We need a big six-axis arm for plasma spraying booths. The buyers are the repair shops of state power companies and railways, who coat worn rolls, shafts and turbine parts and buy by tender. With the framework orders I count on 400 a year. They want 100 kg on the tool flange, with its centre of gravity up to 200 mm in front of the flange, and a reach of 3,010 mm from the swing axis to the wrist centre. It has to swing half a turn each way. Speeds are 110°/s on each of the three main joints, and 175, 150 and 240°/s for the wrist's roll, bend and twist. It should come back to a point within ±0.3 mm.

The booths are full of fine metal dust that conducts. Guns and grippers fit an ISO 9409-1-125-6-M10 flange. The gun's hoses are the buyer's, but bring two 6 mm air lines and twelve 24 V signal wires up to the elbow. What is fixed to the slab gets 1.3 x 1.5 m, and everything together must stay under 1.8 t for the booth crane. ISO 10218-1 applies: hard stops on the first three joints, and brakes that hold when the power goes. The buyers' own fitters must be able to change any motor with the arm in place. The control cabinet is a separate job; it gives you 200 V servo power and 24 V.

Price wins these tenders, so aim for a works cost under 40,000 euros without the cabinet. We're a normal machine builder: sheet work, welding, machining, gear cutting, paint and assembly in house, with foundries, forges, moulders, spring makers, heat treaters and drive suppliers within reach.

---

**What 100 kg at three metres does to the joints**

I split the reach into 285 mm from the swing axis to the shoulder, a 1,150 mm lower arm and a 1,575 mm forearm. The flange lies another 225 mm ahead, so the load's centre is 425 mm from the wrist centre.

My mass estimates are 230 kg for the lower arm, 180 kg for the elbow and forearm, centred 0.3 m ahead of the elbow, and 60 kg for the wrist. With the forearm level, the elbow holds 9.81 × (180 × 0.30 + 60 × 1.62 + 100 × 2.00) = 3.4 kN m. The shoulder, leaning 76° forward, holds about 8.4 kN m. Stretched out, the arm puts about 10 kN m on its foot. I double that for braking.

**Holding up the shoulder**

A bare drive for 8.4 kN m would be nearly twice the largest here. A counterweight on the lower arm, half a metre below the shoulder and giving 3.0 kN m at 50° of lean, would weigh 3,000 / (9.81 × 0.5 × 0.77) = 800 kg and break the 1.8 t limit.

A spring balancer of about 120 kg does the work instead. Its rod is pinned to the lower arm 165 mm behind the shoulder, and its can swings on trunnions 495 mm behind, so a lean either way squeezes the springs. Two nested coils, of 26 and 20 mm wire, give 86 N/mm and are fitted 150 mm short: 13 kN of preload, and 26 kN at full stroke. The rod's thinnest place, 19.6 mm, then sees 26,000 / 302 = 86 MPa.

The worst pose is near 50° of lean, not at the end of travel. The load there is 9.81 × (230 × 0.44 + 180 × 1.18 + 60 × 2.50 + 100 × 2.88) = 7.4 kN m. The spring gives 19.7 kN × 0.153 m = 3.0 kN m. That leaves 4.4 kN m, which is all the drive is rated for.

**Keeping weight off the forearm**

Three wrist motors at the wrist would add 31.5 × 9.81 × 1.575 = 490 N m and take the elbow past its 3.7 kN m. They sit in a row below the elbow axis instead and drive three concentric tubes through the forearm.

The forearm is a cast aluminium tube, 160 mm across with a 13 mm wall. In iron, the tube alone would be 26 kg heavier and use 0.21 of the 0.25 kN m left at the elbow. Elbow housing, gear cover and bend housing are aluminium for the same reason. Base, turning head, bracket, balancer housing, lower arm and wrist body are ductile iron, where stiffness counts for more than weight.

**Six drives**

Coming back within ±0.3 mm at three metres allows almost no backlash, so every joint has a bought cycloidal reducer whose main bearings also carry the joint. At 85 % efficiency:

- Swing: 28 N m × 173 × 0.85 = 4.1 kN m, for a reducer rated at 4.0. The stretched arm has about 2,500 kg m², so the 10 kN m peak gives 4 rad/s².
- Shoulder: 28 × 185 × 0.85 = 4.4 kN m; full speed takes 3,390 of 3,500 rpm.
- Elbow: the same motor, held to 24 N m, gives 3.8 kN m for a reducer rated at 3.7.
- Roll and bend: ratios of 118 and 138 give over 900 N m from 9 N m. The load needs 100 × 9.81 × 0.425 = 420 N m; the rest is for the hand's own weight, acceleration and hose drag.
- Twist: a ratio of 89 gives 680 N m for a reducer rated at 550; full speed takes 3,560 of 3,600 rpm.

**A full turn with cables through the middle**

A motor on the swing axis would be simplest, but the harness would then have to wrap round the outside through a full turn. I use a hollow reducer and put the motor 140 mm to one side, at the cost of one gear pair. The harness rises through a fixed sleeve lined with acetal, and twists over about 0.55 m.

A fixed stop also fails. The buffer is 56 mm wide and a post would be 36 mm, so at 268 mm radius they take 10° off each way. A lever that swings 28° each way between two abutments lets the buffer pass half a turn by about 2°. Rubber buffers stop the shoulder and elbow.

**Standing on the slab**

Unbolted, the loaded arm would tip: 1,610 kg × 9.81 × 0.49 m = 7.7 kN m against 10. A 1,160 × 1,300 × 25 mm plate is therefore held by eight M20 screws in steel posts. Four welded pads carry the base; 20 kN m across their 0.83 m diagonal pulls 24 kN at one pad. One pad also carries a locating peg and a collar.

**What the price decides**

At 400 a year, patterns pay for themselves. Sand castings bring bosses, cable boxes and hollow beams in one piece, where a welded head would need many plates, long seams and stress relief. They ask for draft, even walls and core openings, and only seats, bores and screw holes are machined.

The spur gears are hobbed in 42CrMo4 as supplied, at about 30 HRC, with no hardening or grinding of the teeth. I estimate 290 to 620 MPa on their flanks, so wear is still to be tested. Flat covers are laser-cut plate, and round parts are turned. Motors, reducers, mitre gears, bearings and connectors are bought.

**Dust, cables and air**

O-rings, lip seals and liquid gasket close the gear rooms. A bottom cover and a panel gasket close the cable box, and a brush in the sleeve holds back coarse dust. Three heavy-duty connectors enter at the rear of the base.

The main harness loops round the far side of the shoulder, climbs the lower arm's far face in three clips and ends in a plug at the elbow. The upper arm has its own harness, so either can be changed alone. Two air unions and a twelve-pole socket sit on the elbow. No cable runs along the forearm, which has seats for the buyer's hose clamps.

**Building and mending it**

The swing reducer goes into the base, then come the head, centre gear and pedestal. The shoulder reducer, lower arm and balancer follow. The spring pack is closed in a press, and a screw jack pushes the rod out until its pin enters. Then come the elbow, gear trains and forearm. The wrist is built on the bench and plugs into the tubes by splines with staggered mouths.

Each motor comes out with its pinion after two plugs and four screws. Its brake goes with it, so the arm must be propped first. For that, shoulder and elbow each need a bolted lock, sized for 4.4 and 3.4 kN m, and the tool a stand. The locks must fit at any angle, as a dead motor leaves the arm where it stopped.

**Check against the brief**

- 100 kg, 200 mm ahead: to be tested. The elbow has 7 % in hand; the shoulder has no reserve on estimated masses, so the arm's parts must be weighed first, and stiffer springs fitted if they come out heavier.
- Reach of 3,010 mm: missed. The links add up to it, but the shoulder stops at 76°, so the wrist centre gets to 285 + 1,116 + 1,575 = 2,976 mm. A longer forearm would load the shoulder further. Moving the shoulder and balancer 35 mm forward cures it, for 0.2 kN m more at the foot.
- Half a turn each way: met, with about 2° over.
- Speeds: met for each joint moving alone, by motor speed and ratio. Lifting the full load that fast asks the shoulder's 4.5 kW motor for nearly 10 kW and the elbow's for nearly 8. The maker's torque curve must show 28 and 22 N m near 3,400 rpm for a whole lift, or both joints need larger motors; then that is to be tested. With roll and bend at full speed as well, the twist motor can need 3,560 + 70 = 3,630 of its 3,600 rpm, so the twist then loses about 1 %. Cross and lay gears of 43 and 53 teeth, instead of 42 and 54, would bring that to about 3,490 rpm and still give 650 N m.
- ±0.3 mm: to be tested.
- Tool flange: met, with six M10 on a 125 mm circle, an 80 mm pilot and a 10 mm dowel hole.
- Two air lines and twelve wires at the elbow: met, by two unions for 6 mm hose and the twelve-pole socket.
- 200 V and 24 V supply: met, as the motors are 200 V types and the brakes and encoder board take 24 V.
- Floor space: met, 1.16 × 1.30 m of the 1.3 × 1.5 m allowed.
- Under 1.8 t: met at 1,510 kg estimated; heavy castings could bring it to about 1,610 kg.
- Stops and brakes: fitted, to be tested, but the swing stop is too weak. A full-speed swing carries ½ × 2,500 × 1.92² = 4.6 kJ into its stop. Over 8 mm of rubber that means 4,600 / 0.008 = 575 kN, or 565 MPa of shear in the buffer's 36 mm peg. All three stops need absorbers with longer travel, sized for full load and speed and working outside the joints' ranges. That takes a wider swing of the lever, and a deeper slot in the lower arm's hub, which the balancer's rod would otherwise hit about 4° past the shoulder's 76°.
- Motor change in place: missed until the arm has its locks and the tool its stand.
- Dust: to be tested. The harness outside the lower arm has only its sleeving, and the elbow's junction cover and port plate have no gasket. Dust could short the contacts behind them: both need gaskets, and the cable exit a grommet. Fine dust can also pass the sleeve's brush and reach the encoder board, so the sleeve needs a sealing boot round the harness.
- 40,000 euros: not costed. Sand castings, unhardened gears and laser-cut plate serve it, but only a priced parts list with shop hours can show it.

Two jobs remain. The posts' fixing to the slab is left to the site, and the floor plate and many milled casting edges need dressing by hand before paint. Since the arm tips unbolted, we must size and supply the anchors, for 20 kN m and the buyer's slab.

Open points, not yet in the model:

- Release waits for the stop absorbers, arm locks, tool stand, slab anchors, elbow and sleeve seals, the shoulder's new place, the new twist gears, the weighing, the motors' torque curve and the costing.

design.py (build123d, millimetres) builds the pieces and their assembly, and ends with product, the parts list, where each made piece names the folder of its shop programs. Its other words: bodies: what moves as one, the first standing still; joins: how the copies of a body hold; joints: a tree, each at 0 in the pose drawn; loops: pins that close a linkage; couples: gears, screws, belts and cables; followers: pushed along until they touch; springs: their two ends; order: each copy with the way it comes from, and how far; show: about six seconds of the product at work; stands: false if it is held, hung or bolted down; mounted: what a wall, door or bench holds; pushed: stays until it is moved on; yearly: how many are made in a year; spec: the ratings, loads, sizes and flows of such a product; drives: what moves each axis; tools: tool points with their payload; harnesses: wires and cables with their ends, holds and runs, cut to length; tolerances: datums, sizes and fits that matter, by piece. Part 1 of 6:

FILE: design.py
"""Six-axis floor robot with a rear spring balancer: 100 kg at 3010 mm."""
import math
from collections import namedtuple
from functools import cache

from build123d import *


# A flat figure (u, v) lies in (y, z) across "x", in (x, z) across "y" and in (x, y) across "z"; a third number rounds a corner.
# Holes run along their axis from level a to level b; kind is drill, flat (counterbore), ream or tap.
Holes = namedtuple("Holes", "axis a b points d kind through", defaults=("drill", False))
Gear = namedtuple("Gear", "module teeth")
Spring = namedtuple("Spring", "d wire coils free fitted")
Motor = namedtuple("Motor", "name flange pilot circle screw shaft shaft_length shoulder stator brake encoder journal sockets kg")
Reducer = namedtuple("Reducer", "name ratio d carrier spigot gap seat length body plate bore crank case_circle case_angles case_screw carrier_circle carrier_angles carrier_screw kg")


def polar(r, angle, centre=(0, 0)):
    return centre[0] + r * math.cos(math.radians(angle)), centre[1] + r * math.sin(math.radians(angle))


def evenly(count, first=None):
    return tuple((180 / count if first is None else first) + 360 * k / count for k in range(count))


def grouped(middles, count, step):
    return tuple(middle + step * (k - (count - 1) / 2) for middle in middles for k in range(count))


def circle(d, angles, centre=(0, 0)):
    return [polar(d / 2, angle, centre) for angle in angles]


def grid(us, vs):
    return [(u, v) for u in us for v in vs]


def rectangle(u0, u1, v0, v1, r=0):
    return [(u0, v0, r), (u1, v0, r), (u1, v1, r), (u0, v1, r)]


def both_sides(half):
    return half + [(u, -v, *r) for u, v, *r in reversed(half)]


def swung(corners, angle, centre=(0, 0)):
    return [(*polar(v, angle + 90, polar(u, angle, centre)), *r) for u, v, *r in corners]


def spot(axis, level, u=0, v=0):
    return Vector({"x": (level, u, v), "y": (u, level, v), "z": (u, v, level)}[axis])


X, Y, Z = Vector(1, 0, 0), Vector(0, 1, 0), Vector(0, 0, 1)

# ---- Standards
PITCH = {3: 0.5, 4: 0.7, 5: 0.8, 6: 1, 8: 1.25, 10: 1.5, 12: 1.75, 16: 2, 20: 2.5, 24: 3}  # ISO 261, coarse
CAP_HEAD = {3: (5.5, 2.5), 4: (7, 3), 5: (8.5, 4), 6: (10, 5), 8: (13, 6), 10: (16, 8), 12: (18, 10), 16: (24, 14), 20: (30, 17)}  # ISO 4762: head, key
CLEAR = {3: 3.4, 4: 4.5, 5: 5.5, 6: 6.6, 8: 9, 10: 11, 12: 13.5, 16: 17.5, 20: 22}  # ISO 273, medium
KEYS = {14: (5, 3, 2.3), 20: (6, 3.5, 2.8), 22: (6, 3.5, 2.8), 32: (6, 3.5, 2.8), 35: (10, 5, 3.3)}  # DIN 6885 keys by shaft: width, depth in shaft, depth in hub; the hollow shaft of 32 takes a smaller key than the standard gives it
LEAD_IN, SLIP, PRESS, BACKLASH, SPOT_FACE = 0.5, 0.04, 0.03, 0.15, 2
SEAT, BONDED_SEAT = 0.01, 0.03  # a ground bearing seat, k5 or M6, is this much tight; a bonded one, F6, has this much play
PILOT_PLAY, SPIGOT_PLAY, RUBBER_GRIP = 0.08, 0.14, 0.6  # on a milled F8 bore for a bought unit, off a milled spigot, on a rubber plug
CORD, GROOVE_W, GROOVE_DEPTH = 2, 2.7, 1.5  # O-rings are squeezed 15 to 25 %
RING_LEAD_IN, RING_SLOPE, RING_STRETCH = 1, 30, 0.02  # a bore takes its O-ring in by a cone this wide and steep; the ring is stretched into its groove
LIP_LEAD_INS, LIP_SLOPE = {17: 2, 30: 2.5, 40: 3, 50: 3.5, 80: 4.5}, 20  # ISO 6194, by journal: its cone starts this much under size
BORE_CLIPS = {30: (1.2, 31.4, 1.3), 47: (1.75, 49.5, 1.85), 68: (2.5, 71, 2.65), 78: (2.5, 81, 2.65)}  # DIN 472 by bore: thickness, groove's diameter and width
DOWEL, LARGE_DOWEL = (8, 20), (12, 40)  # ISO 2338, and hardened to ISO 8734
DOWEL_POSITION = 0.02  # ISO 1101, where two dowels stand in round holes
DOWEL_TRAVEL, DOWEL_HEADROOM = 1, 0.5  # in its slot a dowel has this much room each way, and over its end

# ---- Axes
POST_W, POST_H, PLATE_T, PAD_T = 60, 60, 25, 30
PLATE_TOP = POST_H + PLATE_T
SHOULDER_OUT, SHOULDER_UP, LOWER_ARM, FOREARM, HAND = 285, 670, 1150, 1575, 225
TRUNNION_BACK, BALANCER_Y, CRANK = 210, 340, 165  # depth of the balancer and place of its rod pin
BASE = Vector(0, 0, PLATE_TOP + PAD_T)
SHOULDER = BASE + (-SHOULDER_OUT, 0, SHOULDER_UP)
ELBOW = SHOULDER + (0, 0, LOWER_ARM)
WRIST = ELBOW + (-FOREARM, 0, 0)
TRUNNION = BASE + (TRUNNION_BACK, BALANCER_Y, SHOULDER_UP)
ROD_PIN = SHOULDER + (CRANK, BALANCER_Y, 0)

# ---- Bought drives
MOTOR_FLANGE_T, MOTOR_PILOT_T, ENCODER_D = 18, 6, 112
SWING_MOTOR = Motor("AC servo motor 200 V 4.5 kW, 28 N m at 28 A, 70 N m peak, 3500 rpm at most, flange 220, with brake and absolute encoder", 220, 114.3, 235, 12, 35, 45, 8, 155, 45, 72, 40, (28, 22), 31)
ARM_MOTOR = Motor("AC servo motor 200 V 4.5 kW, 28 N m at 28 A, 70 N m peak, 3500 rpm at most, flange 180, with brake and absolute encoder", 180, 114.3, 200, 12, 35, 45, 8, 175, 80, 60, 40, (28, 22), 26)
WRIST_MOTOR = Motor("AC servo motor 200 V 1.5 kW, 9.5 N m at 9.5 A, 24 N m peak, 3600 rpm at most, flange 130, with brake and absolute encoder", 130, 110, 145, 8, 22, 55, 21, 124, 104, 56, 30, (17, 12), 10.5)
SWING_REDUCER = Reducer("hollow cycloidal reducer 4000 N m", 89, 432, 330, 360, 17, 82, 97, 83, 37, 104, 105, 390, evenly(16, 0), 16, 270, grouped((0, 120, 240), 4, 16), 16, 72)
SHOULDER_REDUCER = Reducer("cycloidal reducer 4400 N m", 185, 380, 290, 320, 15, 110, 122, 92, 34, 44, 72, 352, evenly(24), 12, 210, grouped((0, 120, 240), 5, 16), 16, 66)
ELBOW_REDUCER = Reducer("cycloidal reducer 3700 N m", 185, 352, 296, 310, 12, 91, 103, 100, 34, 44, 72, 328, evenly(16), 12, 150, grouped((0, 120, 240), 5, 21), 12, 50)
ROLL_REDUCER = Reducer("sealed and greased hollow cycloidal reducer 900 N m", 59, 208, 160, 170, 5, 59, 67, 66, 22, 62, 0, 186, evenly(12), 8, 128, evenly(10, 0), 10, 11)
BEND_REDUCER = Reducer("flat cycloidal reducer 900 N m", 69, 222, 170, 184, 2, 40, 52, 49, 18, 32, 0, 203, evenly(16), 8, 144, grouped((0, 108, 252), 5, 12), 8, 10.5)
TWIST_REDUCER = Reducer("cycloidal reducer 550 N m", 53, 180, 128, 140, 2, 44, 52, 51, 18, 26, 0, 160, evenly(12), 8, 100, evenly(12), 8, 7)
GREASE_WAY, GREASE_WAY_D, SWING_DRAIN = (25, 0), 8, Holes("y", SWING_REDUCER.d / 2 - 1, SWING_REDUCER.carrier / 2 - 1, [(0, 41)], 10, "tap", True)
MOTOR_ANGLES = evenly(4)
INPUT_SCREWS, INPUT_SCREW_GRIP = {"Shoulder": 70, "Elbow": 160}, 22  # an M10 of this length draws the reducer's input gear against the motor shaft's shoulder

# ---- Floor plate
PLATE_X, PLATE_Y, PAD_X, PAD_Y, PAD_AT = 1160, 1300, 290, 330, (335, 335)
ANCHORS = grid((-460, -165, 165, 460), (-590, 590))
JACK_HOLES = Holes("z", PLATE_T, 0, grid((-530, 530), (-590, 590)), 20, "tap", True)  # for levelling; one jack screw is left in, backed off
PLATE_SCREW_HOLE = Holes("z", PLATE_T, 0, [(-550, -535)], 12, "tap", True)
POST_HOLE = Holes("z", POST_H, 0, [(0, 0)], 20, "tap", True)
FOOT_BOLTS = [(270, 320), (320, 270)]
LOCATOR_AT, LOCATOR_D, LOCATOR_H, PUSHER_AT, PUSHER_D, PUSHER_H = (-350, -440), 32, 80, (-400, -340), 44, 22

# ---- Base, from the mounting face on axis 1
FOOT_T, NECK_R, NECK_TOP, DECK_BOTTOM, DECK_TOP, BOX_END, BOX_HALF, BOX_TOP = 42, 227, 125, 80, 110, 468, 188, 160
NECK = both_sides([(-NECK_R, NECK_R, NECK_R - 2), (46, NECK_R, NECK_R - 2), (112, BOX_HALF + 12, 120), (BOX_END + 20, BOX_HALF + 12)])
FOOT = both_sides([(-284, 85, 130), (-345, 195, 40), (-345, 305, 25), (-285, 365, 25), (-190, 365, 30), (-75, 310, 250), (75, 310, 250), (195, 365, 30), (295, 365, 30), (BOX_END + 20, 250)])
SLEEVE_D, SLEEVE_BORE, SLEEVE_FLANGE, SLEEVE_FLANGE_T = 80, 72, 98, 6
LINER_BORE, LINER_COLLAR = 64, 6  # a plastic tube keeps the harness off the sleeve and the deck
SADDLE_X, SADDLE_TOP = 270, 34
LEVER_PIVOT, LEVER_LENGTH, LEVER_W, LEVER_T, LEVER_SEAT, LEVER_PIN, LEVER_SWING, ABUTMENT_Y = 385, 160, 36, 19, 166, 20, 28, 62
ABUTMENT_X, ABUTMENT_TOP = (296, 352), 188
LEVER_PLATE, LEVER_SHOULDER = 20, 20.25  # the lever is faced on both sides, so it swings free under its screw to ISO 7379
LEVER_FLANK, LEVER_TIP = 120, 10  # the pointed tip stays inside the dog's circle, so the dog turns the lever from wherever it was left
FOOT_HOLES = Holes("z", FOOT_T, 0, [(i * x, j * y) for x, y in FOOT_BOLTS for i, j in grid((-1, 1), (-1, 1))], CLEAR[20], "drill", True)
FOOT_PIN_HOLES = Holes("z", FOOT_T, 0, grid((-230, 230), (-320, -252, 252, 320)), 12, "drill", True)  # for a user's locating pins
FOOT_THREADS = Holes("z", FOOT_T, FOOT_T - 20, grid((400, 436), (-256, 256)), 12, "tap")
BOX_SCREW_HOLE = Holes("z", BOX_TOP, BOX_TOP - 10, [(366, -48)], 6, "tap")
BOTTOM_SEAT, BOTTOM_R, BOTTOM_HALF = 12, 230, 194  # a cover closes the cable box from below
BOTTOM = both_sides([(-BOTTOM_R, BOTTOM_R, BOTTOM_R - 2), (50, BOTTOM_R, BOTTOM_R - 2), (129, BOTTOM_HALF, 60), (BOX_END - 1, BOTTOM_HALF, 8)])
BOTTOM_HOLES = Holes("z", BOTTOM_SEAT, BOTTOM_SEAT + 10, circle(436, range(90, 271, 45)) + grid((150, 300, 456), (-183, 183)) + grid((456,), (-61, 61)), 6, "tap")
DECK_HOLES = Holes("z", DECK_TOP, DECK_BOTTOM, circle(SWING_REDUCER.carrier_circle, SWING_REDUCER.carrier_angles), CLEAR[16], "drill", True)
LEVER_HOLE = Holes("z", LEVER_SEAT, LEVER_SEAT - 22, [(LEVER_PIVOT, 0)], 16, "tap", True)
PANEL_T, GASKET_T, PANEL, PANEL_WINDOW = 4, 1, rectangle(-178, 178, 12, 150, 8), rectangle(-157, 157, 30, 132, 8)
PANEL_HOLES = Holes("x", BOX_END, BOX_END - 12, grid((-166, -2, 166), (21, 141)), 6, "tap")
BASE_EARTH = Holes("x", BOX_END, BOX_END - 14, [(215, 31)], 8, "tap")  # on bare metal
INLET_Y, INLET_Z, INLET_CUT, INLET_SCREWS = (-135, -80, -25), 81, (35, 66), (32, 83)  # heavy-duty connector, size 10 B
BASE_USER, BASE_AIR = (32, 110), [(32, 72), (32, 44)]
BOND_HOLES = Holes("z", 0, PANEL_T, [((a + b) / 2, 121) for a, b in zip(INLET_Y, INLET_Y[1:])], 6, "tap", True)  # the plate's earth points, on bare metal
BOARD_AT, BOARD_W, BOARD_H, BOARD_T, BOARD_HOLES, STANDOFF = (103, 81), 90, 90, 1.6, grid((-40, 40), (-40, 40)), 10
CELL_HOLDER_HOLES = [(-23.25, -24), (23.25, -36)]  # Keystone 2460

# ---- Turning head, from the mounting face on axis 1
HEAD_D, HEAD_BOTTOM, HEAD_FLOOR, HEAD_OPENING = 590, DECK_TOP + SWING_REDUCER.seat, 232, 196
WALL_NEAR, WALL_FAR, BOSS_FAR, SHOULDER_BOSS_D, TRUNNION_BOSS_D, TRUNNION_FACE = 50, 108, 162, 430, 160, 36
SHOULDER_AT, TRUNNION_AT = (-SHOULDER_OUT, SHOULDER_UP), (TRUNNION_BACK, SHOULDER_UP)
SHOULDER_MOTOR_Y, SHOULDER_SEAT, GREASE_ROOM_D, GREASE_ROOM_Y = 20, 95, 300, 68
RING_D, RING_BORE, RING_T, RING_SEAM, RING_GAP, RING_NOTCH = 396, 316, 6, 172.5, 1, (32, 7)  # the ring is in two halves, each with a notch
WALL = [(-280, 215), (-280, 385), (-405, 410, 60), (-524, 500, 12), (-470, 592), (-166, 838), (-98, 772, 70), (190, 772, 70), (262, 700, 70), (262, 215)]
WINDOW = [(-156, HEAD_FLOOR), (-156, 462), (-104, 462, 12), (-90, 556, 56), (90, 556, 56), (104, 452, 12), (143, 452, 20), (143, HEAD_FLOOR)]
REAR_STOP, FRONT_STOP, STOP_Y, STOP_SLANT, BUFFER_D, BUFFER_H = (-115, 839), (-493, 524), 156, -47, 40, 10
STOP_BLOCK, STOP_SCREWS = (84, 44, 70), (32, 66)
BRACKET_SEAT, TRUNNION_SEAT_D, TRUNNION_FLANGE, TRUNNION_FLANGE_T, TRUNNION_CIRCLE, CAP_D, CAP_T, CAP_PILOT, CAP_SCREW = 134, 70, 146, 14, 126, 104, 14, 50, (0, -43)
LEG_ROOM_Y = 93  # both legs are hollow to here
SWING_CASE_ANGLES = [a for a in SWING_REDUCER.case_angles if a not in (22.5, 157.5, 270)]  # the wall stands over two places, and the pedestal's nose over one
FRONT_LEG_PLAN = [(-305, WALL_FAR + 6, 16), (-305, -46, 24), (-206, -182, 18), (-156, -182, 14), (-156, WALL_FAR + 6, 12)]
REAR_LEG_PLAN = [(143, 100), (143, -22, 9), (164, -22, 9), (168, 24, 14), (200, 24, 14), (204, -132, 12), (250, -120, 18), (259, 100)]
FRONT_LEG_TOP, REAR_LEG_TOP, LEG_COVE, WELL_D = 458, 588, 6, 38
FOOTING_PLAN = rectangle(166, 256, LEG_ROOM_Y - 3, BRACKET_SEAT - 6, 16)  # the seat of the balancer's bracket stands on the floor by this footing
LUG_X, LUG_Z, LUG_COVE, LUG_COVE_ZONE = (-392, -280), (378, 469), 12, (RING_D / 2 + 3, 268)  # the lug blends into the wall between these radii from axis 2
WELLS = [Holes("z", top, HEAD_FLOOR, circle(SWING_REDUCER.case_circle, angles), WELL_D) for top, angles in ((REAR_LEG_TOP, (0,)), (FRONT_LEG_TOP, (180, 202.5)))]  # a nutrunner's socket reaches down these to the screws in the legs
SWING_CASE_HOLES = Holes("z", HEAD_FLOOR, HEAD_BOTTOM, circle(SWING_REDUCER.case_circle, SWING_CASE_ANGLES), CLEAR[16], "drill", True)
FLOOR_HOLE = Holes("z", HEAD_FLOOR, HEAD_BOTTOM + 22, [(128, -202)], 16, "tap", True)
RING_HOLES = Holes("y", WALL_NEAR + RING_T, SHOULDER_SEAT, circle(SHOULDER_REDUCER.case_circle, [a for a in SHOULDER_REDUCER.case_angles if a % 180 != RING_SEAM], SHOULDER_AT), CLEAR[12], "drill", True)
SHOULDER_MOTOR_HOLES = Holes("y", SHOULDER_MOTOR_Y, SHOULDER_MOTOR_Y + 26, circle(ARM_MOTOR.circle, MOTOR_ANGLES, SHOULDER_AT), 12, "tap")
NEAR_TRUNNION_HOLES = Holes("y", TRUNNION_FACE, TRUNNION_FACE + 18, circle(TRUNNION_CIRCLE, evenly(4), TRUNNION_AT), 8, "tap")
SIDE_HOLES = Holes("y", WALL_NEAR - 10, WALL_NEAR + 13, grid((-31, 89), (711, 749)), 12, "tap")
TOP_HOLES = Holes("z", 772, 749, [(-55, 86), (-6, 86)], 12, "tap")
LIFT_HOLE = Holes("z", REAR_LEG_TOP, REAR_LEG_TOP - 30, [(208, -85)], 20, "tap")
SHOULDER_GREASE = Holes("y", WALL_NEAR, GREASE_ROOM_Y, [(-SHOULDER_OUT, SHOULDER_UP + 108), (-SHOULDER_OUT, SHOULDER_UP - 120)], 6, "tap", True)
STOP_HOLES = Holes("y", WALL_NEAR, WALL_FAR, [polar(r, STOP_SLANT, FRONT_STOP) for r in STOP_SCREWS], CLEAR[16], "drill", True)
REAR_STOP_HOLE = Holes("z", REAR_STOP[1], REAR_STOP[1] - 14, [(REAR_STOP[0], STOP_Y)], 8, "tap")
DOG_AT, DOG_SHANK_D, DOG_SHANK, DOG_BUFFER = (-268, 0), 36, 32, (40, 56, 25)
BRACKET_X, BRACKET_Z, BRACKET_BEAM, BRACKET_WALL = (145, 275), (244, 520), (286, 470), 20
BRACKET_HOLES = Holes("y", BRACKET_SEAT, BRACKET_SEAT - 28, grid((172, 208, 244), (263, 497)), 16, "tap")
BRACKET_DOWELS = Holes("y", BRACKET_SEAT, BRACKET_SEAT - 10, [(190, 276), (226, 484)], 8, "ream")
LEG_CLIP_HOLE = Holes("x", -156, -168, [(-20, 420)], 6, "tap")
BRACKET_CLIP_HOLE = Holes("x", BRACKET_X[0], BRACKET_X[0] + 10, [(300, 392)], 6, "tap")
LARGE_CLIP, MIDDLE_CLIP, SMALL_CLIP, CLIP_T, CLIP_REACH, CLIP_RISE = 31, 24, 20, 2.2, 9, 3
AXIS_CLIP_HOLE = Holes("y", LARGE_CLIP / 2 + CLIP_RISE, LARGE_CLIP / 2 + CLIP_RISE + 12, [(LARGE_CLIP / 2 + CLIP_REACH, 610)], 6, "tap")  # its clip keeps half a metre of harness on the axis

# ---- Axis 1 gearing and its pedestal
SWING_PINION, CENTRE_GEAR, SWING_GEAR_Z, SWING_GEAR_W = Gear(2.5, 38), Gear(2.5, 74), 243, 25
SWING_MOTOR_AT = (0, -SWING_PINION.module * (SWING_PINION.teeth + CENTRE_GEAR.teeth) / 2)
PEDESTAL_TOP, DOME_TOP, DOME_D, PEDESTAL_NOSE, PEDESTAL_FOOT, PEDESTAL_FOOT_T, SEAL_D, SEAL_W, SEAL_Z = 422, 350, 212, 120, 256, 10, 100, 10, 334
PEDESTAL_HOLES = Holes("z", HEAD_FLOOR, HEAD_FLOOR - 17, circle(234, (0, 45, 135, 180, 210, 330)), 8, "tap")
PEDESTAL_DOWELS = Holes("z", HEAD_FLOOR, HEAD_FLOOR - 10, circle(234, (-15, 195)), 8, "ream")
SWING_MOTOR_HOLES = Holes("z", PEDESTAL_TOP, PEDESTAL_TOP - 24, circle(SWING_MOTOR.circle, MOTOR_ANGLES, SWING_MOTOR_AT), 12, "tap", True)
SWING_GREASE = Holes("z", DOME_TOP, SEAL_Z, grid((-72, 72), (20,)), 6, "tap", True)
CENTRE_GEAR_BORE = 96
CENTRE_GEAR_HOLES = Holes("z", SWING_GEAR_W, 0, circle(116, evenly(6)), CLEAR[8], "drill", True)

# ---- Balancer, from the middle of its trunnions
CAN_D, CAN_BORE, CAN_MOUTH, CAN_FRONT, CAN_END, CAN_BOSS, JACK_HOLE, LID_T = 300, 276, 264, -228, 282, 175, 70, 22
SPRING_FITTED, SPRING_SEAT, SPRING_STEP = 435, -222, 6  # at full stroke the coils keep the gaps of EN 13906
OUTER_SPRING, INNER_SPRING = Spring(256, 26, 7.25, 585, SPRING_FITTED), Spring(194, 20, 9.25, 573, SPRING_FITTED - 2 * SPRING_STEP)  # of opposite hands
# Together they give 86 N/mm, 13 to 26 kN and up to 4250 N m, which leaves the shoulder's drive under 4400 N m with the wrist's full load.
ROD_D, ROD_THREAD, EYE_NECK, EYE_D, EYE_W, DISC_T, BUSH_D, BUSH_L = 40, 24, 72, 76, 50, 15, 50, 60
ROD_LENGTH = SPRING_SEAT + SPRING_FITTED - 2 * SPRING_STEP + TRUNNION.X - ROD_PIN.X - EYE_NECK
TRUNNION_NEEDLES, EYE_NEEDLES, CUP_OVERSIZE = (50, 58, 22), (40, 47, 18), 0.07  # HK5022-RS, HK4018-RS, lips outward; a drawn cup takes its size from the bore it is pressed into
WIPER_W, BUSH_AT, GREASE_RING_D, GREASE_RING_W = 7, -10, 70, 4  # a ring of grease lies between the wiper and the bush
BRACKET_NEAR, BRACKET_FAR, BRACKET_FOOT = BALANCER_Y + CAN_BOSS + 3, 562, 25
LID_HOLES = Holes("x", CAN_FRONT, CAN_FRONT + 20, circle(282, evenly(12)), 8, "tap")
JACK_COVER_HOLES = Holes("x", CAN_END, CAN_END - 10, circle(90, evenly(4)), 6, "tap")
FAR_TRUNNION_HOLES = NEAR_TRUNNION_HOLES._replace(a=BRACKET_FAR, b=BRACKET_FAR - 18)

# ---- Lower arm, from axis 2
ARM_NEAR, ARM_FAR, ARM_WALL, HUB_D, HUB_NEAR, HUB_FAR, HUB_FLOOR, HUB_OPENING = 200, 396, 12, 410, 196, 400, 238, 254
SLOT_W = EYE_W + 12  # as cast: the rod's bush places the eye, which floats along its pin
SLOT_R = 18  # the slot's ends are rounded, as the hub's drum carries the arm's twist past them
HUB_SEAT = SHOULDER_SEAT + SHOULDER_REDUCER.seat
ELBOW_CARRIER_Y, ELBOW_D, ELBOW_CLOCK = 199, 372, 60
ELBOW_SEAT, TOP_FLOOR, TOP_RECESS = ELBOW_CARRIER_Y + ELBOW_REDUCER.seat, 325, 352
SHOULDER_RANGE, FOREARM_RANGE = (-60, 76), (-142.5, 230)  # the forearm's is measured from the level, with the shoulder's help
ELBOW_RANGE = (FOREARM_RANGE[0] + SHOULDER_RANGE[1], FOREARM_RANGE[1] + SHOULDER_RANGE[0])  # against the lower arm
# A dog on the lower arm carries two buffers, which meet lugs on the elbow housing just past that range
ELBOW_DOG_ANGLE, ELBOW_DOG_R, ELBOW_DOG_HALF, ELBOW_STOP_Y, ELBOW_STOP_W, OVERRUN = -64, (188, 228), 22, 250, 44, 2
ELBOW_BUFFER_HOLE = Holes("z", ELBOW_DOG_HALF, -ELBOW_DOG_HALF, [(sum(ELBOW_DOG_R) / 2, ELBOW_STOP_Y)], 8, "tap", True)
ELBOW_DOG = Pos(Z=LOWER_ARM) * Rot(Y=-ELBOW_DOG_ANGLE)
# height, front, back, near side, far side, front chamfer, back chamfer
ARM_ROWS = [(40, -195, 110, ARM_NEAR, ARM_FAR, 22, 22), (150, -229, 95, ARM_NEAR, ARM_FAR, 30, 22), (240, -229, 29, ARM_NEAR, ARM_FAR, 50, 22), (345, -227, 31, ARM_NEAR, ARM_FAR, 64, 48),
            (785, -135, 115, ARM_NEAR, ARM_FAR, 48, 44), (930, -132, 120, 298, ARM_FAR, 34, 30), (1000, -138, 132, 298, ARM_FAR, 24, 22), (1090, -171, 171, 298, ARM_FAR, 14, 14)]
ARM_DOG = [(-143, 289, 4), (-74, 262, 4), (-98, 213, 4), (-164, 170, 4), (-197, 193, 4)]
CORE_HOLE_AT, CORE_HOLE_D, CORE_BOSS = (-3, 700), 62, 8
HUB_HOLES = Holes("y", HUB_SEAT, HUB_FLOOR, circle(SHOULDER_REDUCER.carrier_circle, [180 + a for a in SHOULDER_REDUCER.carrier_angles]), CLEAR[16], "drill", True)
ELBOW_CASE_HOLES = Holes("y", ELBOW_SEAT, TOP_FLOOR, circle(ELBOW_REDUCER.case_circle, [ELBOW_CLOCK + a for a in ELBOW_REDUCER.case_angles], (0, LOWER_ARM)), CLEAR[12], "drill", True)
HUB_COVER_D, COVER_T, ROD_PIN_L = 400, 3, 115
HUB_COVER_HOLES = Holes("y", HUB_FAR, HUB_FAR - 16, circle(300, evenly(6)), 6, "tap", True)
ARM_CLIP_HOLES = Holes("y", ARM_FAR, ARM_FAR - ARM_WALL, [(-52, 250), (6, 560), (62, 880)], 6, "tap", True)
TOP_ROOM_D, TOP_ROOM_Y = 296, TOP_FLOOR + SPOT_FACE  # a cast wall shuts the elbow reducer's grease room
ELBOW_GREASE = Holes("y", TOP_ROOM_Y + ARM_WALL, TOP_ROOM_Y, circle(240, (90, 270), (0, LOWER_ARM)), 6, "tap", True)

# ---- Elbow housing, from axis 3
DISC_NEAR, DISC_FAR, ELBOW_MOTOR_Y = 170, 205, 130
BOX_BACK, MOTOR_FACE, GEAR_FLOOR, GEAR_JOINT, GEAR_COVER_T, NOSE_FRONT, NOSE_D, NOSE_BORE, PORT_FACE = -114, -150, -165, -233, 18, -335, 252, 180, -215
GEAR_CASE = [(DISC_FAR, 200, 22), (-95, 200, 50), (-165, 112, 30), (-165, -45, 30), (-254, -116, 35), (-254, -270, 24), (188, -270, 24), (188, -190, 60), (DISC_FAR, -130, 60)]
GEAR_ROOM = [(-62, 90, 45), (168, 90, 20), (168, -130, 60), (156, -170, 50), (156, -252, 56), (-237, -252, 56), (-237, -131, 56), (-150, -50, 60), (-104, -20, 30)]
JUNCTION_ROOM = [(96, 182, 12), (-86, 182, 25), (-147, 104, 12), (-147, -38, 12), (96, -38, 12)]
JUNCTION_COVER = [(114, 200, 8), *GEAR_CASE[1:3], (-165, -56, 8), (114, -56, 8)]
JUNCTION_FLOOR, PASSAGE_FLOOR = GEAR_JOINT + 16, GEAR_JOINT + 34
PORT_PLATE = rectangle(GEAR_JOINT, BOX_BACK, -60, 107, 5)
PORT_SOCKET, PORT_AIR, PORT_EARTH, SOCKET_HOLE, AIR_HOLE = (-197, 40), [(-151, 59), (-151, 19)], (-173, 6), 28.5, 16.5
GEAR_W, MOTOR_ROW = 16, -193
MOTOR_GEARS = {"Roll": Gear(2, 40), "Bend": Gear(2, 40), "Twist": Gear(2, 52)}
WHEELS = {"Roll": Gear(2, 80), "Bend": Gear(2, 80), "Twist": Gear(2, 68)}
IDLERS = {"Roll": Gear(2, 72), "Bend": Gear(2, 39), "Twist": Gear(2, 46)}
GEAR_PLANE = {"Roll": 46, "Bend": 26, "Twist": 6}  # ahead of the gear room's floor
TRAIN_LENGTH = {axis: idler.module * (WHEELS[axis].teeth + 2 * idler.teeth + MOTOR_GEARS[axis].teeth) / 2 for axis, idler in IDLERS.items()}
TRAIN_ANGLE = {axis: -90 + side * math.degrees(math.acos(-MOTOR_ROW / TRAIN_LENGTH[axis])) for axis, side in (("Roll", -1), ("Bend", -1), ("Twist", 1))}
MOTOR_AT = {axis: polar(TRAIN_LENGTH[axis], TRAIN_ANGLE[axis]) for axis in IDLERS}
IDLER_AT = {axis: polar(idler.module * (WHEELS[axis].teeth + idler.teeth) / 2, TRAIN_ANGLE[axis]) for axis, idler in IDLERS.items()}
STUD_D, STUD_SHANK, STUD_COLLAR = 16, 16, 3
# A buttress as deep as the motor's pad ties the gear box to the carrier's seat, and blends into both.
BUTTRESS = [(-160, -114), (-72, -114, 160), (30, -94, 200), (94, -94, 12), (94, 94, 12), (-36, 94, 60), (-80, 112, 60), (BOX_BACK - 6, 156), (-160, 156)]
BUTTRESS_Y, BUTTRESS_FILLET, DISC_RING_D, DISC_RING_T = ELBOW_MOTOR_Y + 1, 12, 250, 2
BUTTRESS_ROOM_Y = BUTTRESS_Y + 17, ELBOW_CARRIER_Y - 25  # it is cored out to a box section
ARM_INLET_AT, ARM_INLET_SLANT, ARM_INLET_FACE, ARM_INLET_EXTRA = (-191, 135), 70, 208, 20  # heavy-duty connector, size 16 B, which is this much longer than 10 B
ARM_INLET_HOLES = Holes("y", ARM_INLET_FACE, ARM_INLET_FACE - 10, swung(grid(*((-s / 2, s / 2) for s in (INLET_SCREWS[1] + ARM_INLET_EXTRA, INLET_SCREWS[0]))), ARM_INLET_SLANT, ARM_INLET_AT), 4, "tap")
GUIDE_SEAT, GUIDE_T, GUIDE_X, GUIDE_Y = 200, 6, (-206, -150), (100, 440)  # a flat bar leads the harness out past the lower arm
GUIDE_HOLES = Holes("z", GUIDE_SEAT, GUIDE_SEAT - 16, grid((sum(GUIDE_X) / 2,), (115, 168)), 8, "tap")
GUIDE_CLIP_HOLE = Holes("z", 0, GUIDE_T, [(-171, 426)], 6, "tap", True)
ELBOW_CARRIER_HOLES = Holes("y", ELBOW_MOTOR_Y + 24, ELBOW_CARRIER_Y, circle(ELBOW_REDUCER.carrier_circle, [ELBOW_CLOCK + a for a in ELBOW_REDUCER.carrier_angles]), CLEAR[12], "drill", True)
ELBOW_CARRIER_SINKS = ELBOW_CARRIER_HOLES._replace(a=ELBOW_MOTOR_Y, b=ELBOW_CARRIER_HOLES.a, d=25, kind="flat", through=False)
OUTER_CIRCLE, OUTER_SEAT_D = 268, 26  # the carrier's second circle of threads takes two screws through the buttress
OUTER_THREADS = Holes("z", 0, 18, circle(OUTER_CIRCLE, evenly(12)), 12, "tap", True)
BUTTRESS_HOLES = Holes("y", ELBOW_MOTOR_Y, ELBOW_CARRIER_Y, circle(OUTER_CIRCLE, (135, 225)), CLEAR[12], "drill", True)
ELBOW_DOWEL_CIRCLE, ELBOW_DOWEL_ANGLES = 250, (90,)  # the pilot centres the carrier, and a dowel in a slot clocks it
CARRIER_DOWELS = {ELBOW_REDUCER: Holes("z", 0, LARGE_DOWEL[1] / 2, circle(ELBOW_DOWEL_CIRCLE, [ELBOW_CLOCK - a for a in ELBOW_DOWEL_ANGLES]), LARGE_DOWEL[0], "ream"),
                  TWIST_REDUCER: Holes("z", 0, DOWEL[1] / 2, circle(TWIST_REDUCER.carrier_circle, (270,)), DOWEL[0], "ream")}
ELBOW_DOWELS = Holes("y", ELBOW_CARRIER_Y, ELBOW_CARRIER_Y - LARGE_DOWEL[1] / 2, circle(ELBOW_DOWEL_CIRCLE, ELBOW_DOWEL_ANGLES), LARGE_DOWEL[0], "ream")
ELBOW_MOTOR_HOLES = Holes("y", ELBOW_MOTOR_Y, ELBOW_MOTOR_Y + 26, circle(ARM_MOTOR.circle, MOTOR_ANGLES), 12, "tap")
DISC_HOLES = Holes("y", DISC_NEAR, DISC_NEAR + 14, circle(318, (-35, 22, 44, 66, 90)), 10, "tap")
ZERO_MARK_HOLE = Holes("y", DISC_NEAR, DISC_NEAR + 10, [(0, 139)], 6, "tap")
WRIST_MOTOR_HOLES = Holes("x", MOTOR_FACE, MOTOR_FACE - 19, [p for at in MOTOR_AT.values() for p in circle(WRIST_MOTOR.circle, MOTOR_ANGLES, at)], 8, "tap")
STUD_HOLES = [Holes("x", GEAR_FLOOR - GEAR_PLANE[axis] + STUD_COLLAR, MOTOR_FACE, [IDLER_AT[axis]], STUD_D, "ream", True) for axis in IDLERS]
GEAR_COVER_HOLES = Holes("x", GEAR_JOINT, GEAR_JOINT + 24, [(186, 180), (186, 60), (186, -60), (180, -160), (173, -255), (22, -261), (-112, -261), (-240, -256), (-207, -90), (-150, -14), (-140, 92), (-112, 150), (146, 180)], 10, "tap")
COVER_SCREW_SEAT = GEAR_COVER_T - SPOT_FACE
HUMP_Y, HUMP_Z, HUMP_R, HUMP_COVE = (-96, 112), (0, 198), 46, 12  # the hump hands the forearm's pull to the cover's top screws
GEAR_COVER_DOWELS = Holes("x", GEAR_JOINT, GEAR_JOINT + 10, [(186, 0), (-245.5, -190)], 8, "ream")
JUNCTION_HOLES = Holes("x", BOX_BACK, BOX_BACK - 12, [(105, 191), (-86, 188), (-156, 104), (-156, -47), (105, -47), (105, 72)], 6, "tap")
PORT_HOLES = Holes("y", PORT_FACE, PORT_FACE + 12, grid((GEAR_JOINT + 9, BOX_BACK - 9), (-50, 97)), 6, "tap")
CASE_CLIP_HOLE = Holes("y", -254, -244, [(-174, -160)], 6, "tap")
CASE_PAD_HOLE = Holes("y", -260, -250, [(-222, -160)], 6, "tap")
JUNCTION_CLIP_HOLE = Holes("x", JUNCTION_FLOOR, JUNCTION_FLOOR - 10, [(10, 124)], 6, "tap")
GEAR_GREASE = Holes("y", -254, -237, [(-174, -187)], 6, "tap", True)
COVER_GREASE = Holes("x", GEAR_JOINT - GEAR_COVER_T, GEAR_JOINT, [(130, -215)], 6, "tap", True)

# ---- Forearm and the drive tubes in it (outside, bore, start ahead of the gear room's floor, end behind the wrist centre)
BODY_BACK = 208
FOREARM_FRONT = -FOREARM + BODY_BACK + ROLL_REDUCER.seat
TUBE_D, TUBE_WALL, BELL_D, FRONT_FLANGE_D, REAR_FLANGE_T, FLANGE_ROOT, ROOT_FILLET = 160, 13, 192, 202, 14, 190, 5
FOREARM_SPIGOT = 16
FOREARM_PADS, PAD_TOP, FOREARM_BOSS = (-470, -535, -1062), TUBE_D / 2 + 5, FOREARM_FRONT + 103
PAD_SCREW_SEAT = SPOT_FACE - PAD_TOP
PAD_SCREW_HOLES = Holes("z", PAD_SCREW_SEAT, PAD_SCREW_SEAT + 10, grid(FOREARM_PADS[2:], (-13, 13)), 8, "tap")
DRIVE_TUBES = {"Roll": (64, 54, 108, 326), "Bend": (42, 34, 81, 268), "Twist": (28, 22, 60, 314)}  # each begins 14 past its wheel's hardened journal
# Each tube ends in a splined hub. Their mouths are staggered, so that the wrist's shafts enter one after the other
SPLINES, HUB_MOUTH = {"Roll": Gear(1, 58), "Bend": Gear(0.8, 47), "Twist": Gear(0.8, 19)}, {"Roll": 286, "Bend": 220, "Twist": 256}
TUBE_GRIP, TUBE_STOCK, TUBE_PRESS, SPLINE_PLAY, SPLINE_LEAD_IN = 35, 0.2, 0.05, 0.12, 2  # length of a tube's ground ends, what is ground off them, and their interference; the play of a spline's two flanks
NOSE_HOLES = Holes("x", NOSE_FRONT, NOSE_FRONT + 26, circle(224, evenly(12)), 12, "tap")
ROLL_CASE_HOLES = Holes("x", FOREARM_FRONT, FOREARM_FRONT + 21, circle(ROLL_REDUCER.case_circle, ROLL_REDUCER.case_angles), 8, "tap")

# ---- Wrist, from the meeting of axes 4, 5 and 6
BODY_FLANGE_D, BODY_FLANGE_T, NECK_HALF_Y, NECK_HALF_Z, BODY_HEAD_D, BODY_BORE, BEND_CARRIER_Y, BEND_FLANGE_T = 156, 16, 44, 42, 92, 68, 70, 16
BEND_MITRE, TWIST_MITRE, CROSS_GEAR, LAY_GEAR = Gear(2.5, 24), Gear(2, 20), Gear(2, 42), Gear(2, 54)
BEND_MITRE_FRONT, BEND_MITRE_BACK, TWIST_MITRE_FRONT, TWIST_MITRE_BACK = 25, 62, 15, 38  # from the cones' apex
MITRE_FACE, MITRE_BORE, MITRE_ROOM_D, BEND_MITRE_WAY, TWIST_MITRE_WAY = 9, 14, 72, 65, 44.5  # the room is cored, the ways are bored
LAY = CROSS_GEAR.module * (CROSS_GEAR.teeth + LAY_GEAR.teeth) / 2
SIDE_BEARINGS, SIDE_GEAR, SIDE_GEAR_W, STEADY_Y, JOURNAL_ROOT = (40, 62), 88, 14, -70, -59
BEND_BEARINGS, BEND_SHAFT_END, TWIST_SHAFT_END, ROLL_INPUT_END, CARRIER_PILOT = (BEND_MITRE_BACK, 170), 248, 294, 306, 5
TWIST_NEEDLES, TWIST_BEARING = (16, 22, 12), 228  # an HK1612 carries the twist shaft's mitre, and a ball bearing here takes its thrust
SIDE_INNER, SIDE_FLOOR, SIDE_FACE, SIDE_COVER_T, BULGE = -60, -86, -106, 8, -128
HOUSING_HALF, SIDE_END_R, TOOL_T = 73, 58, 18
HOUSING_FRONT = -HAND + TOOL_T + TWIST_REDUCER.seat
CHEEK_Y, CHEEK_T, CHEEK_SCREW_SEAT = BEND_CARRIER_Y + BEND_REDUCER.seat, 22, 19
BODY_ROOT_D = 110  # the roll flange is faced for its screws from this diameter outward
ROLL_CARRIER_HOLES = Holes("x", BODY_BACK, BODY_BACK - BODY_FLANGE_T, circle(ROLL_REDUCER.carrier_circle, ROLL_REDUCER.carrier_angles), CLEAR[10], "drill", True)
BEND_CARRIER_HOLES = Holes("y", BEND_CARRIER_Y, BEND_CARRIER_Y - BEND_FLANGE_T + SPOT_FACE, circle(BEND_REDUCER.carrier_circle, [180 + a for a in BEND_REDUCER.carrier_angles]), CLEAR[8], "drill", True)
BEND_CASE_HOLES = Holes("y", CHEEK_Y, CHEEK_Y + CHEEK_T, circle(BEND_REDUCER.case_circle, BEND_REDUCER.case_angles), 8, "tap", True)
CHEEK_SEAT = both_sides([(HOUSING_FRONT + 3, HOUSING_HALF, 10), (-96, HOUSING_HALF, 4), (-116, 28, 40)])
CHEEK_HOLES = Holes("y", CHEEK_Y, CHEEK_Y - 25, grid((-146,), (-60, -34, 34, 60)) + grid((-119,), (-60, 60)), 12, "tap")
CHEEK_DOWELS = Holes("y", CHEEK_Y, CHEEK_Y - 27, grid((-126,), (-40, 40)), LARGE_DOWEL[0], "ream")
CHEEK_DOWEL_SEATS = CHEEK_DOWELS._replace(b=CHEEK_DOWELS.b + LARGE_DOWEL[1] + 0.2)  # blind, so the dowels are shut in
CHEEK_GREASE = Holes("y", CHEEK_Y + CHEEK_T + 6, CHEEK_Y + 15, [(0, 0)], 6, "tap", True)
TWIST_GREASE = Holes("z", 1 - HOUSING_HALF, 9 - HOUSING_HALF, [(-131, 0)], 6, "tap")
TWIST_GREASE_WAY = TWIST_GREASE._replace(b=-24, d=5, kind="drill", through=True)
TWIST_OUTLET = Holes("z", -CARRIER_PILOT, 5, [GREASE_WAY], 10, "tap", True)  # in the reducer's output face
TWIST_CASE_HOLES = Holes("x", HOUSING_FRONT, HOUSING_FRONT + 18, circle(TWIST_REDUCER.case_circle, TWIST_REDUCER.case_angles), 8, "tap")
SIDE_COVER_HOLES = Holes("y", SIDE_FACE, SIDE_FACE + 13, both_sides([polar(52, 50), (-24, 57), (-88, 66), (-146, 54)]), 5, "tap")
SIDE_SCREW_SEAT = 4
SIDE_PLUG_HOLE = Holes("y", BULGE, BULGE + 8, [(20, 0)], 10, "tap", True)
WRIST_GREASE = Holes("z", -BODY_HEAD_D / 2, 1 - MITRE_ROOM_D / 2, [(0, 10)], 6, "tap", True)
TOOL_RIM, TOOL_FACE_D, TOOL_PILOT = 188, 160, 80  # ISO 9409-1-125-6-M10: face 160 h8, pilot 80 H7
TOOL_THREADS = Holes("z", TOOL_T, 0, circle(125, evenly(6)), 10, "tap", True)
TOOL_DOWEL = Holes("z", TOOL_T, 0, circle(125, (0,)), 10, "ream", True)
TOOL_CLOCK_HOLE = Holes("z", 0, DOWEL[1] / 2, circle(TWIST_REDUCER.carrier_circle, (180,)), DOWEL[0], "ream")
TOOL_HOLES = Holes("z", TOOL_T - 9, 0, circle(TWIST_REDUCER.carrier_circle, TWIST_REDUCER.carrier_angles), CLEAR[8], "drill", True)

# ---- Bought fittings
ROD_NUT, PORT_NUT, TOP_NUT = (ROD_THREAD, 36, 21.5, 28.7), (6, 10, 5.2, 7), (12, 18, 10.8)  # ISO 7040, ISO 4032
WASHER_M12, WASHER_M10, WASHER_M8 = (13, 24, 2.5), (10.5, 20, 2), (8.4, 16, 1.6)  # ISO 7089, 300 HV
TOOTHED_WASHER = (6.4, 11, 0.7)  # DIN 6798 A
# Lip seals to DIN 3760: shaft, bore, width
SEALS = {"Sleeve": (SLEEVE_D, SEAL_D, SEAL_W), "Roll wheel": (80, 95, 8), "Bend wheel": (50, 62, 7), "Twist wheel": (30, 40, 7), "Bend shaft": (40, BODY_BORE, 8), "Twist shaft": (17, 30, 7), "Steady": (60, 75, 8)}
# O-rings on the reducers: axis, bore, level from the output face
REDUCER_RINGS = {"Swing": ("Swing", 357, SWING_REDUCER.seat + 4), "Shoulder": ("Shoulder", 317, SHOULDER_REDUCER.seat + 4), "Twist": ("Twist", 137, TWIST_REDUCER.seat + 4),
                 "Bend": ("Bend", 65, -2.3), "Cheek": ("Bend", 181, BEND_REDUCER.seat + 4), "Sleeve": ("Swing", 86, GROOVE_DEPTH - CORD / 2), "Elbow": ("Elbow", 126, GROOVE_DEPTH - CORD / 2),
                 "Elbow case": ("Elbow", 307, ELBOW_REDUCER.seat + 4)}
LARGE_O_RING, SMALL_O_RING = 111, 107  # on the motors' pilots
JACK_SCREW_L, O_RING_AT, SLEEVE_BRUSH = 80, -2.85, (LINER_BORE - 8, LINER_BORE, 16)
USER_SOCKET, AIR_UNION, BULKHEAD_L = (28, 36, 22), (16, 22, 13), 14  # thread, across flats, height
INLET_H, INLET_BACK, HOOD_H, HOOD_SEAT, HOOD_SCREWS = 28, 12, 76, 30, 50

# ---- Ball bearings, all open to a grease room: bore, outside, width, grams
BEARINGS = {"6004": (20, 42, 12, 69), "6005": (25, 47, 12, 80), "6008": (40, 68, 15, 190), "3003": (17, 35, 14, 55), "6903": (17, 30, 7, 18),
            "6806": (30, 42, 7, 26), "6810": (50, 65, 7, 52), "6812": (60, 78, 10, 103), "6816": (80, 100, 10, 150)}
WHEEL_SHIM = (30, 42, 1)  # DIN 988; its thickness is picked to leave the three wheels 0.1 of end play
BEND_SHIM = (55, BODY_BORE, 1)  # DIN 988; its thickness is picked to leave the bend shaft 0.05 of end play
SHIM_FLOOR = GEAR_FLOOR + BEARINGS["6004"][2] + WHEEL_SHIM[2]
SIDE_CLIP = SIDE_BEARINGS[1] + BEARINGS["6005"][2]  # a circlip here takes each side shaft's mitre thrust
BEND_CLIP, TWIST_CLIP = BEND_BEARINGS[1] + BEARINGS["6008"][2] + BEND_SHIM[2], TWIST_BEARING + BEARINGS["6903"][2]
STEADY_END = STEADY_Y - BEARINGS["6812"][2]  # a circlip here keeps the steady bearing


# ======== Features: each adds to, or cuts from, the part that is being built
def across(axis, level):
    return {"x": Plane.YZ.offset(level), "y": Plane.XZ.offset(-level), "z": Plane.XY.offset(level)}[axis]


def figure(corners):
    with BuildSketch() as sketch:
        with BuildLine():
            Polyline(*[corner[:2] for corner in corners], close=True)
        make_face()
        for u, v, *radius in corners:
            if any(radius):
                fillet(sketch.vertices().sort_by_distance((u, v, 0))[0], radius[0])
    return sketch.sketch

def prism(axis, a, b, corners, draft=0, edge=0, mode=Mode.ADD, first_edge=0):
    """A figure extruded from level a to level b, narrowing by its draft, with its edges at b and at a rounded."""
    way = spot(axis, math.copysign(1, b - a))
    solid = extrude(across(axis, a) * figure(corners), abs(b - a), dir=way, mode=Mode.PRIVATE).solid()
    if draft:
        solid = solid.draft([face for face in solid.faces() if abs(face.normal_at().dot(way)) < 0.01], Plane(spot(axis, a), z_dir=way), draft)
    for end, radius in ((-1, edge), (0, first_edge)):
        if radius:
            solid = solid.fillet(radius, solid.faces().sort_by(Axis((0, 0, 0), way))[end].edges())
    add(solid, mode=mode)


def blend(radius, *points):
    """Rounds the chains of edges that pass nearest to these points."""
    fillet([edges().sort_by_distance(point)[0] for point in points], radius)


def coved(axis, a, b, corners, radius, **shape):
    """A prism of that shape from level a to level b, with a cove round its foot."""
    ground = axis, a, 2 * a - b, rectangle(-1000, 1000, -1000, 1000)
    with BuildPart() as rib:
        prism(*ground)
        prism(axis, a, b, corners, **shape)
        fillet([edge for face in rib.faces() for wire in face.inner_wires() for edge in wire.edges()], radius)
        prism(*ground, mode=Mode.SUBTRACT)
    return rib.part


def turned(profile, axis="z", at=(0, 0), mode=Mode.ADD):
    """A profile of (radius, level) revolved about the axis through at."""
    origin, way = spot(axis, 0, *at), spot(axis, 1)
    outward = spot(axis, 0, *polar(1, 93))
    revolve(Plane(origin, x_dir=outward, z_dir=outward.cross(way)) * figure(profile), Axis(origin, way), mode=mode)


def boss(axis, a, b, d, at=(0, 0), edge=0, mode=Mode.ADD):
    turned([(0, a), (d / 2, a), (d / 2, b, edge), (0, b)], axis, at, mode)


def bore(axis, a, b, d, at=(0, 0), lead_in=0):
    """A round seat from its mouth at a to its floor at b."""
    mouth = [(d / 2 + lead_in, a), (d / 2, a + math.copysign(lead_in, b - a))] if lead_in else [(d / 2, a)]
    turned([(0, a), *mouth, (d / 2, b), (0, b)], axis, at, Mode.SUBTRACT)


def ring_bore(axis, a, b, d, at=(0, 0)):
    """A round seat that an O-ring enters."""
    throat = a + math.copysign(RING_LEAD_IN / math.tan(math.radians(RING_SLOPE)), b - a)
    turned([(0, a), (d / 2 + RING_LEAD_IN, a), (d / 2, throat), (d / 2, b), (0, b)], axis, at, Mode.SUBTRACT)


def pilot_hole(holes):
    """Diameter and depth of the drill that goes ahead of a tap or reamer."""
    depth = abs(holes.b - holes.a)
    if holes.kind == "tap":
        return holes.d - PITCH[holes.d], depth + 2.5 * PITCH[holes.d]
    return holes.d - 0.25, depth + 2


def drill(*patterns, frame=Location()):
    for holes in patterns:
        way = spot(holes.axis, math.copysign(1, holes.b - holes.a))
        if holes.kind == "slot":
            ends = [spot(holes.axis, holes.a, *p) for p in holes.points]
            with BuildSketch(Plane((ends[0] + ends[1]) / 2, x_dir=ends[1] - ends[0], z_dir=way), mode=Mode.PRIVATE) as slot:
                SlotCenterToCenter(2 * DOWEL_TRAVEL, holes.d)
            extrude(slot.sketch, abs(holes.b - holes.a), way, mode=Mode.SUBTRACT)
            continue
        steps = [(holes.d, abs(holes.b - holes.a))]
        if holes.kind in ("tap", "ream") and not holes.through:
            steps.append(pilot_hole(holes))
        for d, depth in steps:
            add([frame * Solid.make_cylinder(d / 2, depth, Plane(spot(holes.axis, holes.a, *p), z_dir=way)) for p in holes.points], mode=Mode.SUBTRACT)


def passing(threads, thickness):
    """The through holes of a piece of that thickness which lies on these threads or dowel holes."""
    top = threads.a - math.copysign(thickness, threads.b - threads.a)
    return Holes(threads.axis, top, threads.a, threads.points, *((threads.d, "ream") if threads.kind == "ream" else (CLEAR[threads.d], "drill")), True)


def slotted(seats, mate=(0, 0)):
    """The last of these dowel seats as a slot, by its two centres. It points at the pilot or first dowel, and takes up the scatter of their distance."""
    u, v = seats.points[-1]
    angle = math.degrees(math.atan2(v - mate[1], u - mate[0]))
    return Holes(seats.axis, seats.a, seats.b + math.copysign(DOWEL_HEADROOM, seats.b - seats.a), circle(2 * DOWEL_TRAVEL, (angle + 180, angle), (u, v)), seats.d, "slot")


def hole_and_slot(dowels, thickness):
    """The seats, from the joint face, in a piece of that thickness which lies on a pair of dowels."""
    return from_behind(passing(dowels._replace(points=dowels.points[:1]), thickness)), slotted(from_behind(passing(dowels, DOWEL[1] / 2)), dowels.points[0])


def sunk(holes, d, depth):
    """Counterbores of that depth above these holes."""
    return Holes(holes.axis, holes.a - math.copysign(depth, holes.b - holes.a), holes.a, holes.points, d, "flat")


def spot_faces(holes, d):
    """Seats for the screw heads at the far end of these holes."""
    return sunk(holes._replace(a=holes.b, b=holes.a), d, SPOT_FACE)


def stepped(start, *steps, inside=False, lead_in=LEAD_IN):
    """The line of (radius, level) along steps of (diameter, end level), with every free corner chamfered."""
    sign, line = -1 if inside else 1, []
    for k, (d, end) in enumerate(steps):
        free = [d > 0 and (not 0 <= j < len(steps) or sign * (d - steps[j][0]) > 2 * lead_in) for j in (k - 1, k + 1)]
        line += [(d / 2 - sign * lead_in, start), (d / 2, start + lead_in)] if free[0] else [(d / 2, start)]
        line += [(d / 2, end - lead_in), (d / 2 - sign * lead_in, end)] if free[1] else [(d / 2, end)]
        start = end
    return line


def splined(line, spline, a, b, lead_in=SPLINE_LEAD_IN):
    """Carries a shaft's line on through a relief for the hob to a spline's blank from a to b."""
    (r, _), (_, end), relief, tip = line[-2], line[-1], math.floor(spline.module * (spline.teeth - 2.5)) / 2, tip_d(spline) / 2
    return line[:-2] + [(r, end), (relief, end), (relief, a), (tip, a), (tip, b - lead_in), (tip - lead_in, b)]


def with_lip_cone(line, d):
    """Ends the journal of diameter d in a lip seal's lead-in."""
    k = max(k for k, (r, _) in enumerate(line) if abs(2 * r - d) < 0.1)
    r, end, small = line[k][0], line[k + 1][1], (d - LIP_LEAD_INS[d]) / 2
    return line[:k] + [(r, end - (r - small) / math.tan(math.radians(LIP_SLOPE))), (small, end)] + [p for p in line[k + 1:] if p[1] > end or p[0] < small]


def round_piece(outside, inside=None, axis="z"):
    turned(outside + (inside or [(0, outside[0][1]), (0, outside[-1][1])])[::-1], axis)


def half_tooth(module, teeth, r):
    """Half the angle, in radians, that a 20 degree involute tooth takes up at radius r."""
    pitch_r = module * teeth / 2
    base_r = pitch_r * math.cos(math.radians(20))
    unrolled = [math.tan(a) - a for a in (math.radians(20), math.acos(min(1, base_r / r)))]
    return (math.pi * module / 2 - BACKLASH / 2) / (2 * pitch_r) + unrolled[0] - unrolled[1]


def tip_d(gear):
    return gear.module * (gear.teeth + 2)


def cut_teeth(gear, a, b):
    root, tip = gear.module * (gear.teeth / 2 - 1.25), tip_d(gear) / 2 + 0.3
    flank = [polar(r, 180 / gear.teeth - math.degrees(half_tooth(*gear, r))) for r in (root, (root + tip) / 2, tip)]
    other = [(u, -v) for u, v in flank]
    with BuildSketch(Plane.XY.offset(a)) as gap:
        with BuildLine():
            ThreePointArc(*flank)
            Line(flank[2], other[2])
            ThreePointArc(*other)
            Line(other[0], flank[0])
        make_face()
    cutter = extrude(gap.sketch, b - a, dir=Z, mode=Mode.PRIVATE).solid()
    add([cutter.rotate(Axis.Z, angle) for angle in evenly(gear.teeth)], mode=Mode.SUBTRACT)


def spline_bore(spline):
    return round(2 * spline.module * (spline.teeth - 1.4)) / 2


def spline_outline(spline):
    """The section of the broach for a hub that slides on these involute teeth."""
    radii = spline_bore(spline) / 2 - 0.1, spline.module * (spline.teeth / 2 + 0.2), tip_d(spline) / 2 + 0.15
    flank = [(r, math.degrees(half_tooth(*spline, r) + SPLINE_PLAY / (2 * r))) for r in radii]
    return [polar(r, tooth + side * half) for tooth in evenly(spline.teeth, 0) for side in (-1, 1) for r, half in flank[::-side]]


def clip_groove(axis, level, way, d, at=(0, 0)):
    _, groove_d, width = BORE_CLIPS[d]
    bore(axis, level, level + way * width, groove_d, at)


def hub_keyway(d, a, b):
    width, _, depth = KEYS[d]
    prism("z", a, b, rectangle(0, d / 2 + depth, -width / 2, width / 2), mode=Mode.SUBTRACT)


def key_shape(d, a, b, mode=Mode.SUBTRACT):
    """A round-ended key on the +x side of a shaft of diameter d, or its seat."""
    width, depth, in_hub = KEYS[d]
    with BuildSketch(Plane.YZ.offset(d / 2 - depth)) as sketch:
        with Locations((0, (a + b) / 2)):
            SlotOverall(abs(b - a), width, rotation=90)
    extrude(sketch.sketch, depth + in_hub - 0.3, dir=X, mode=mode)
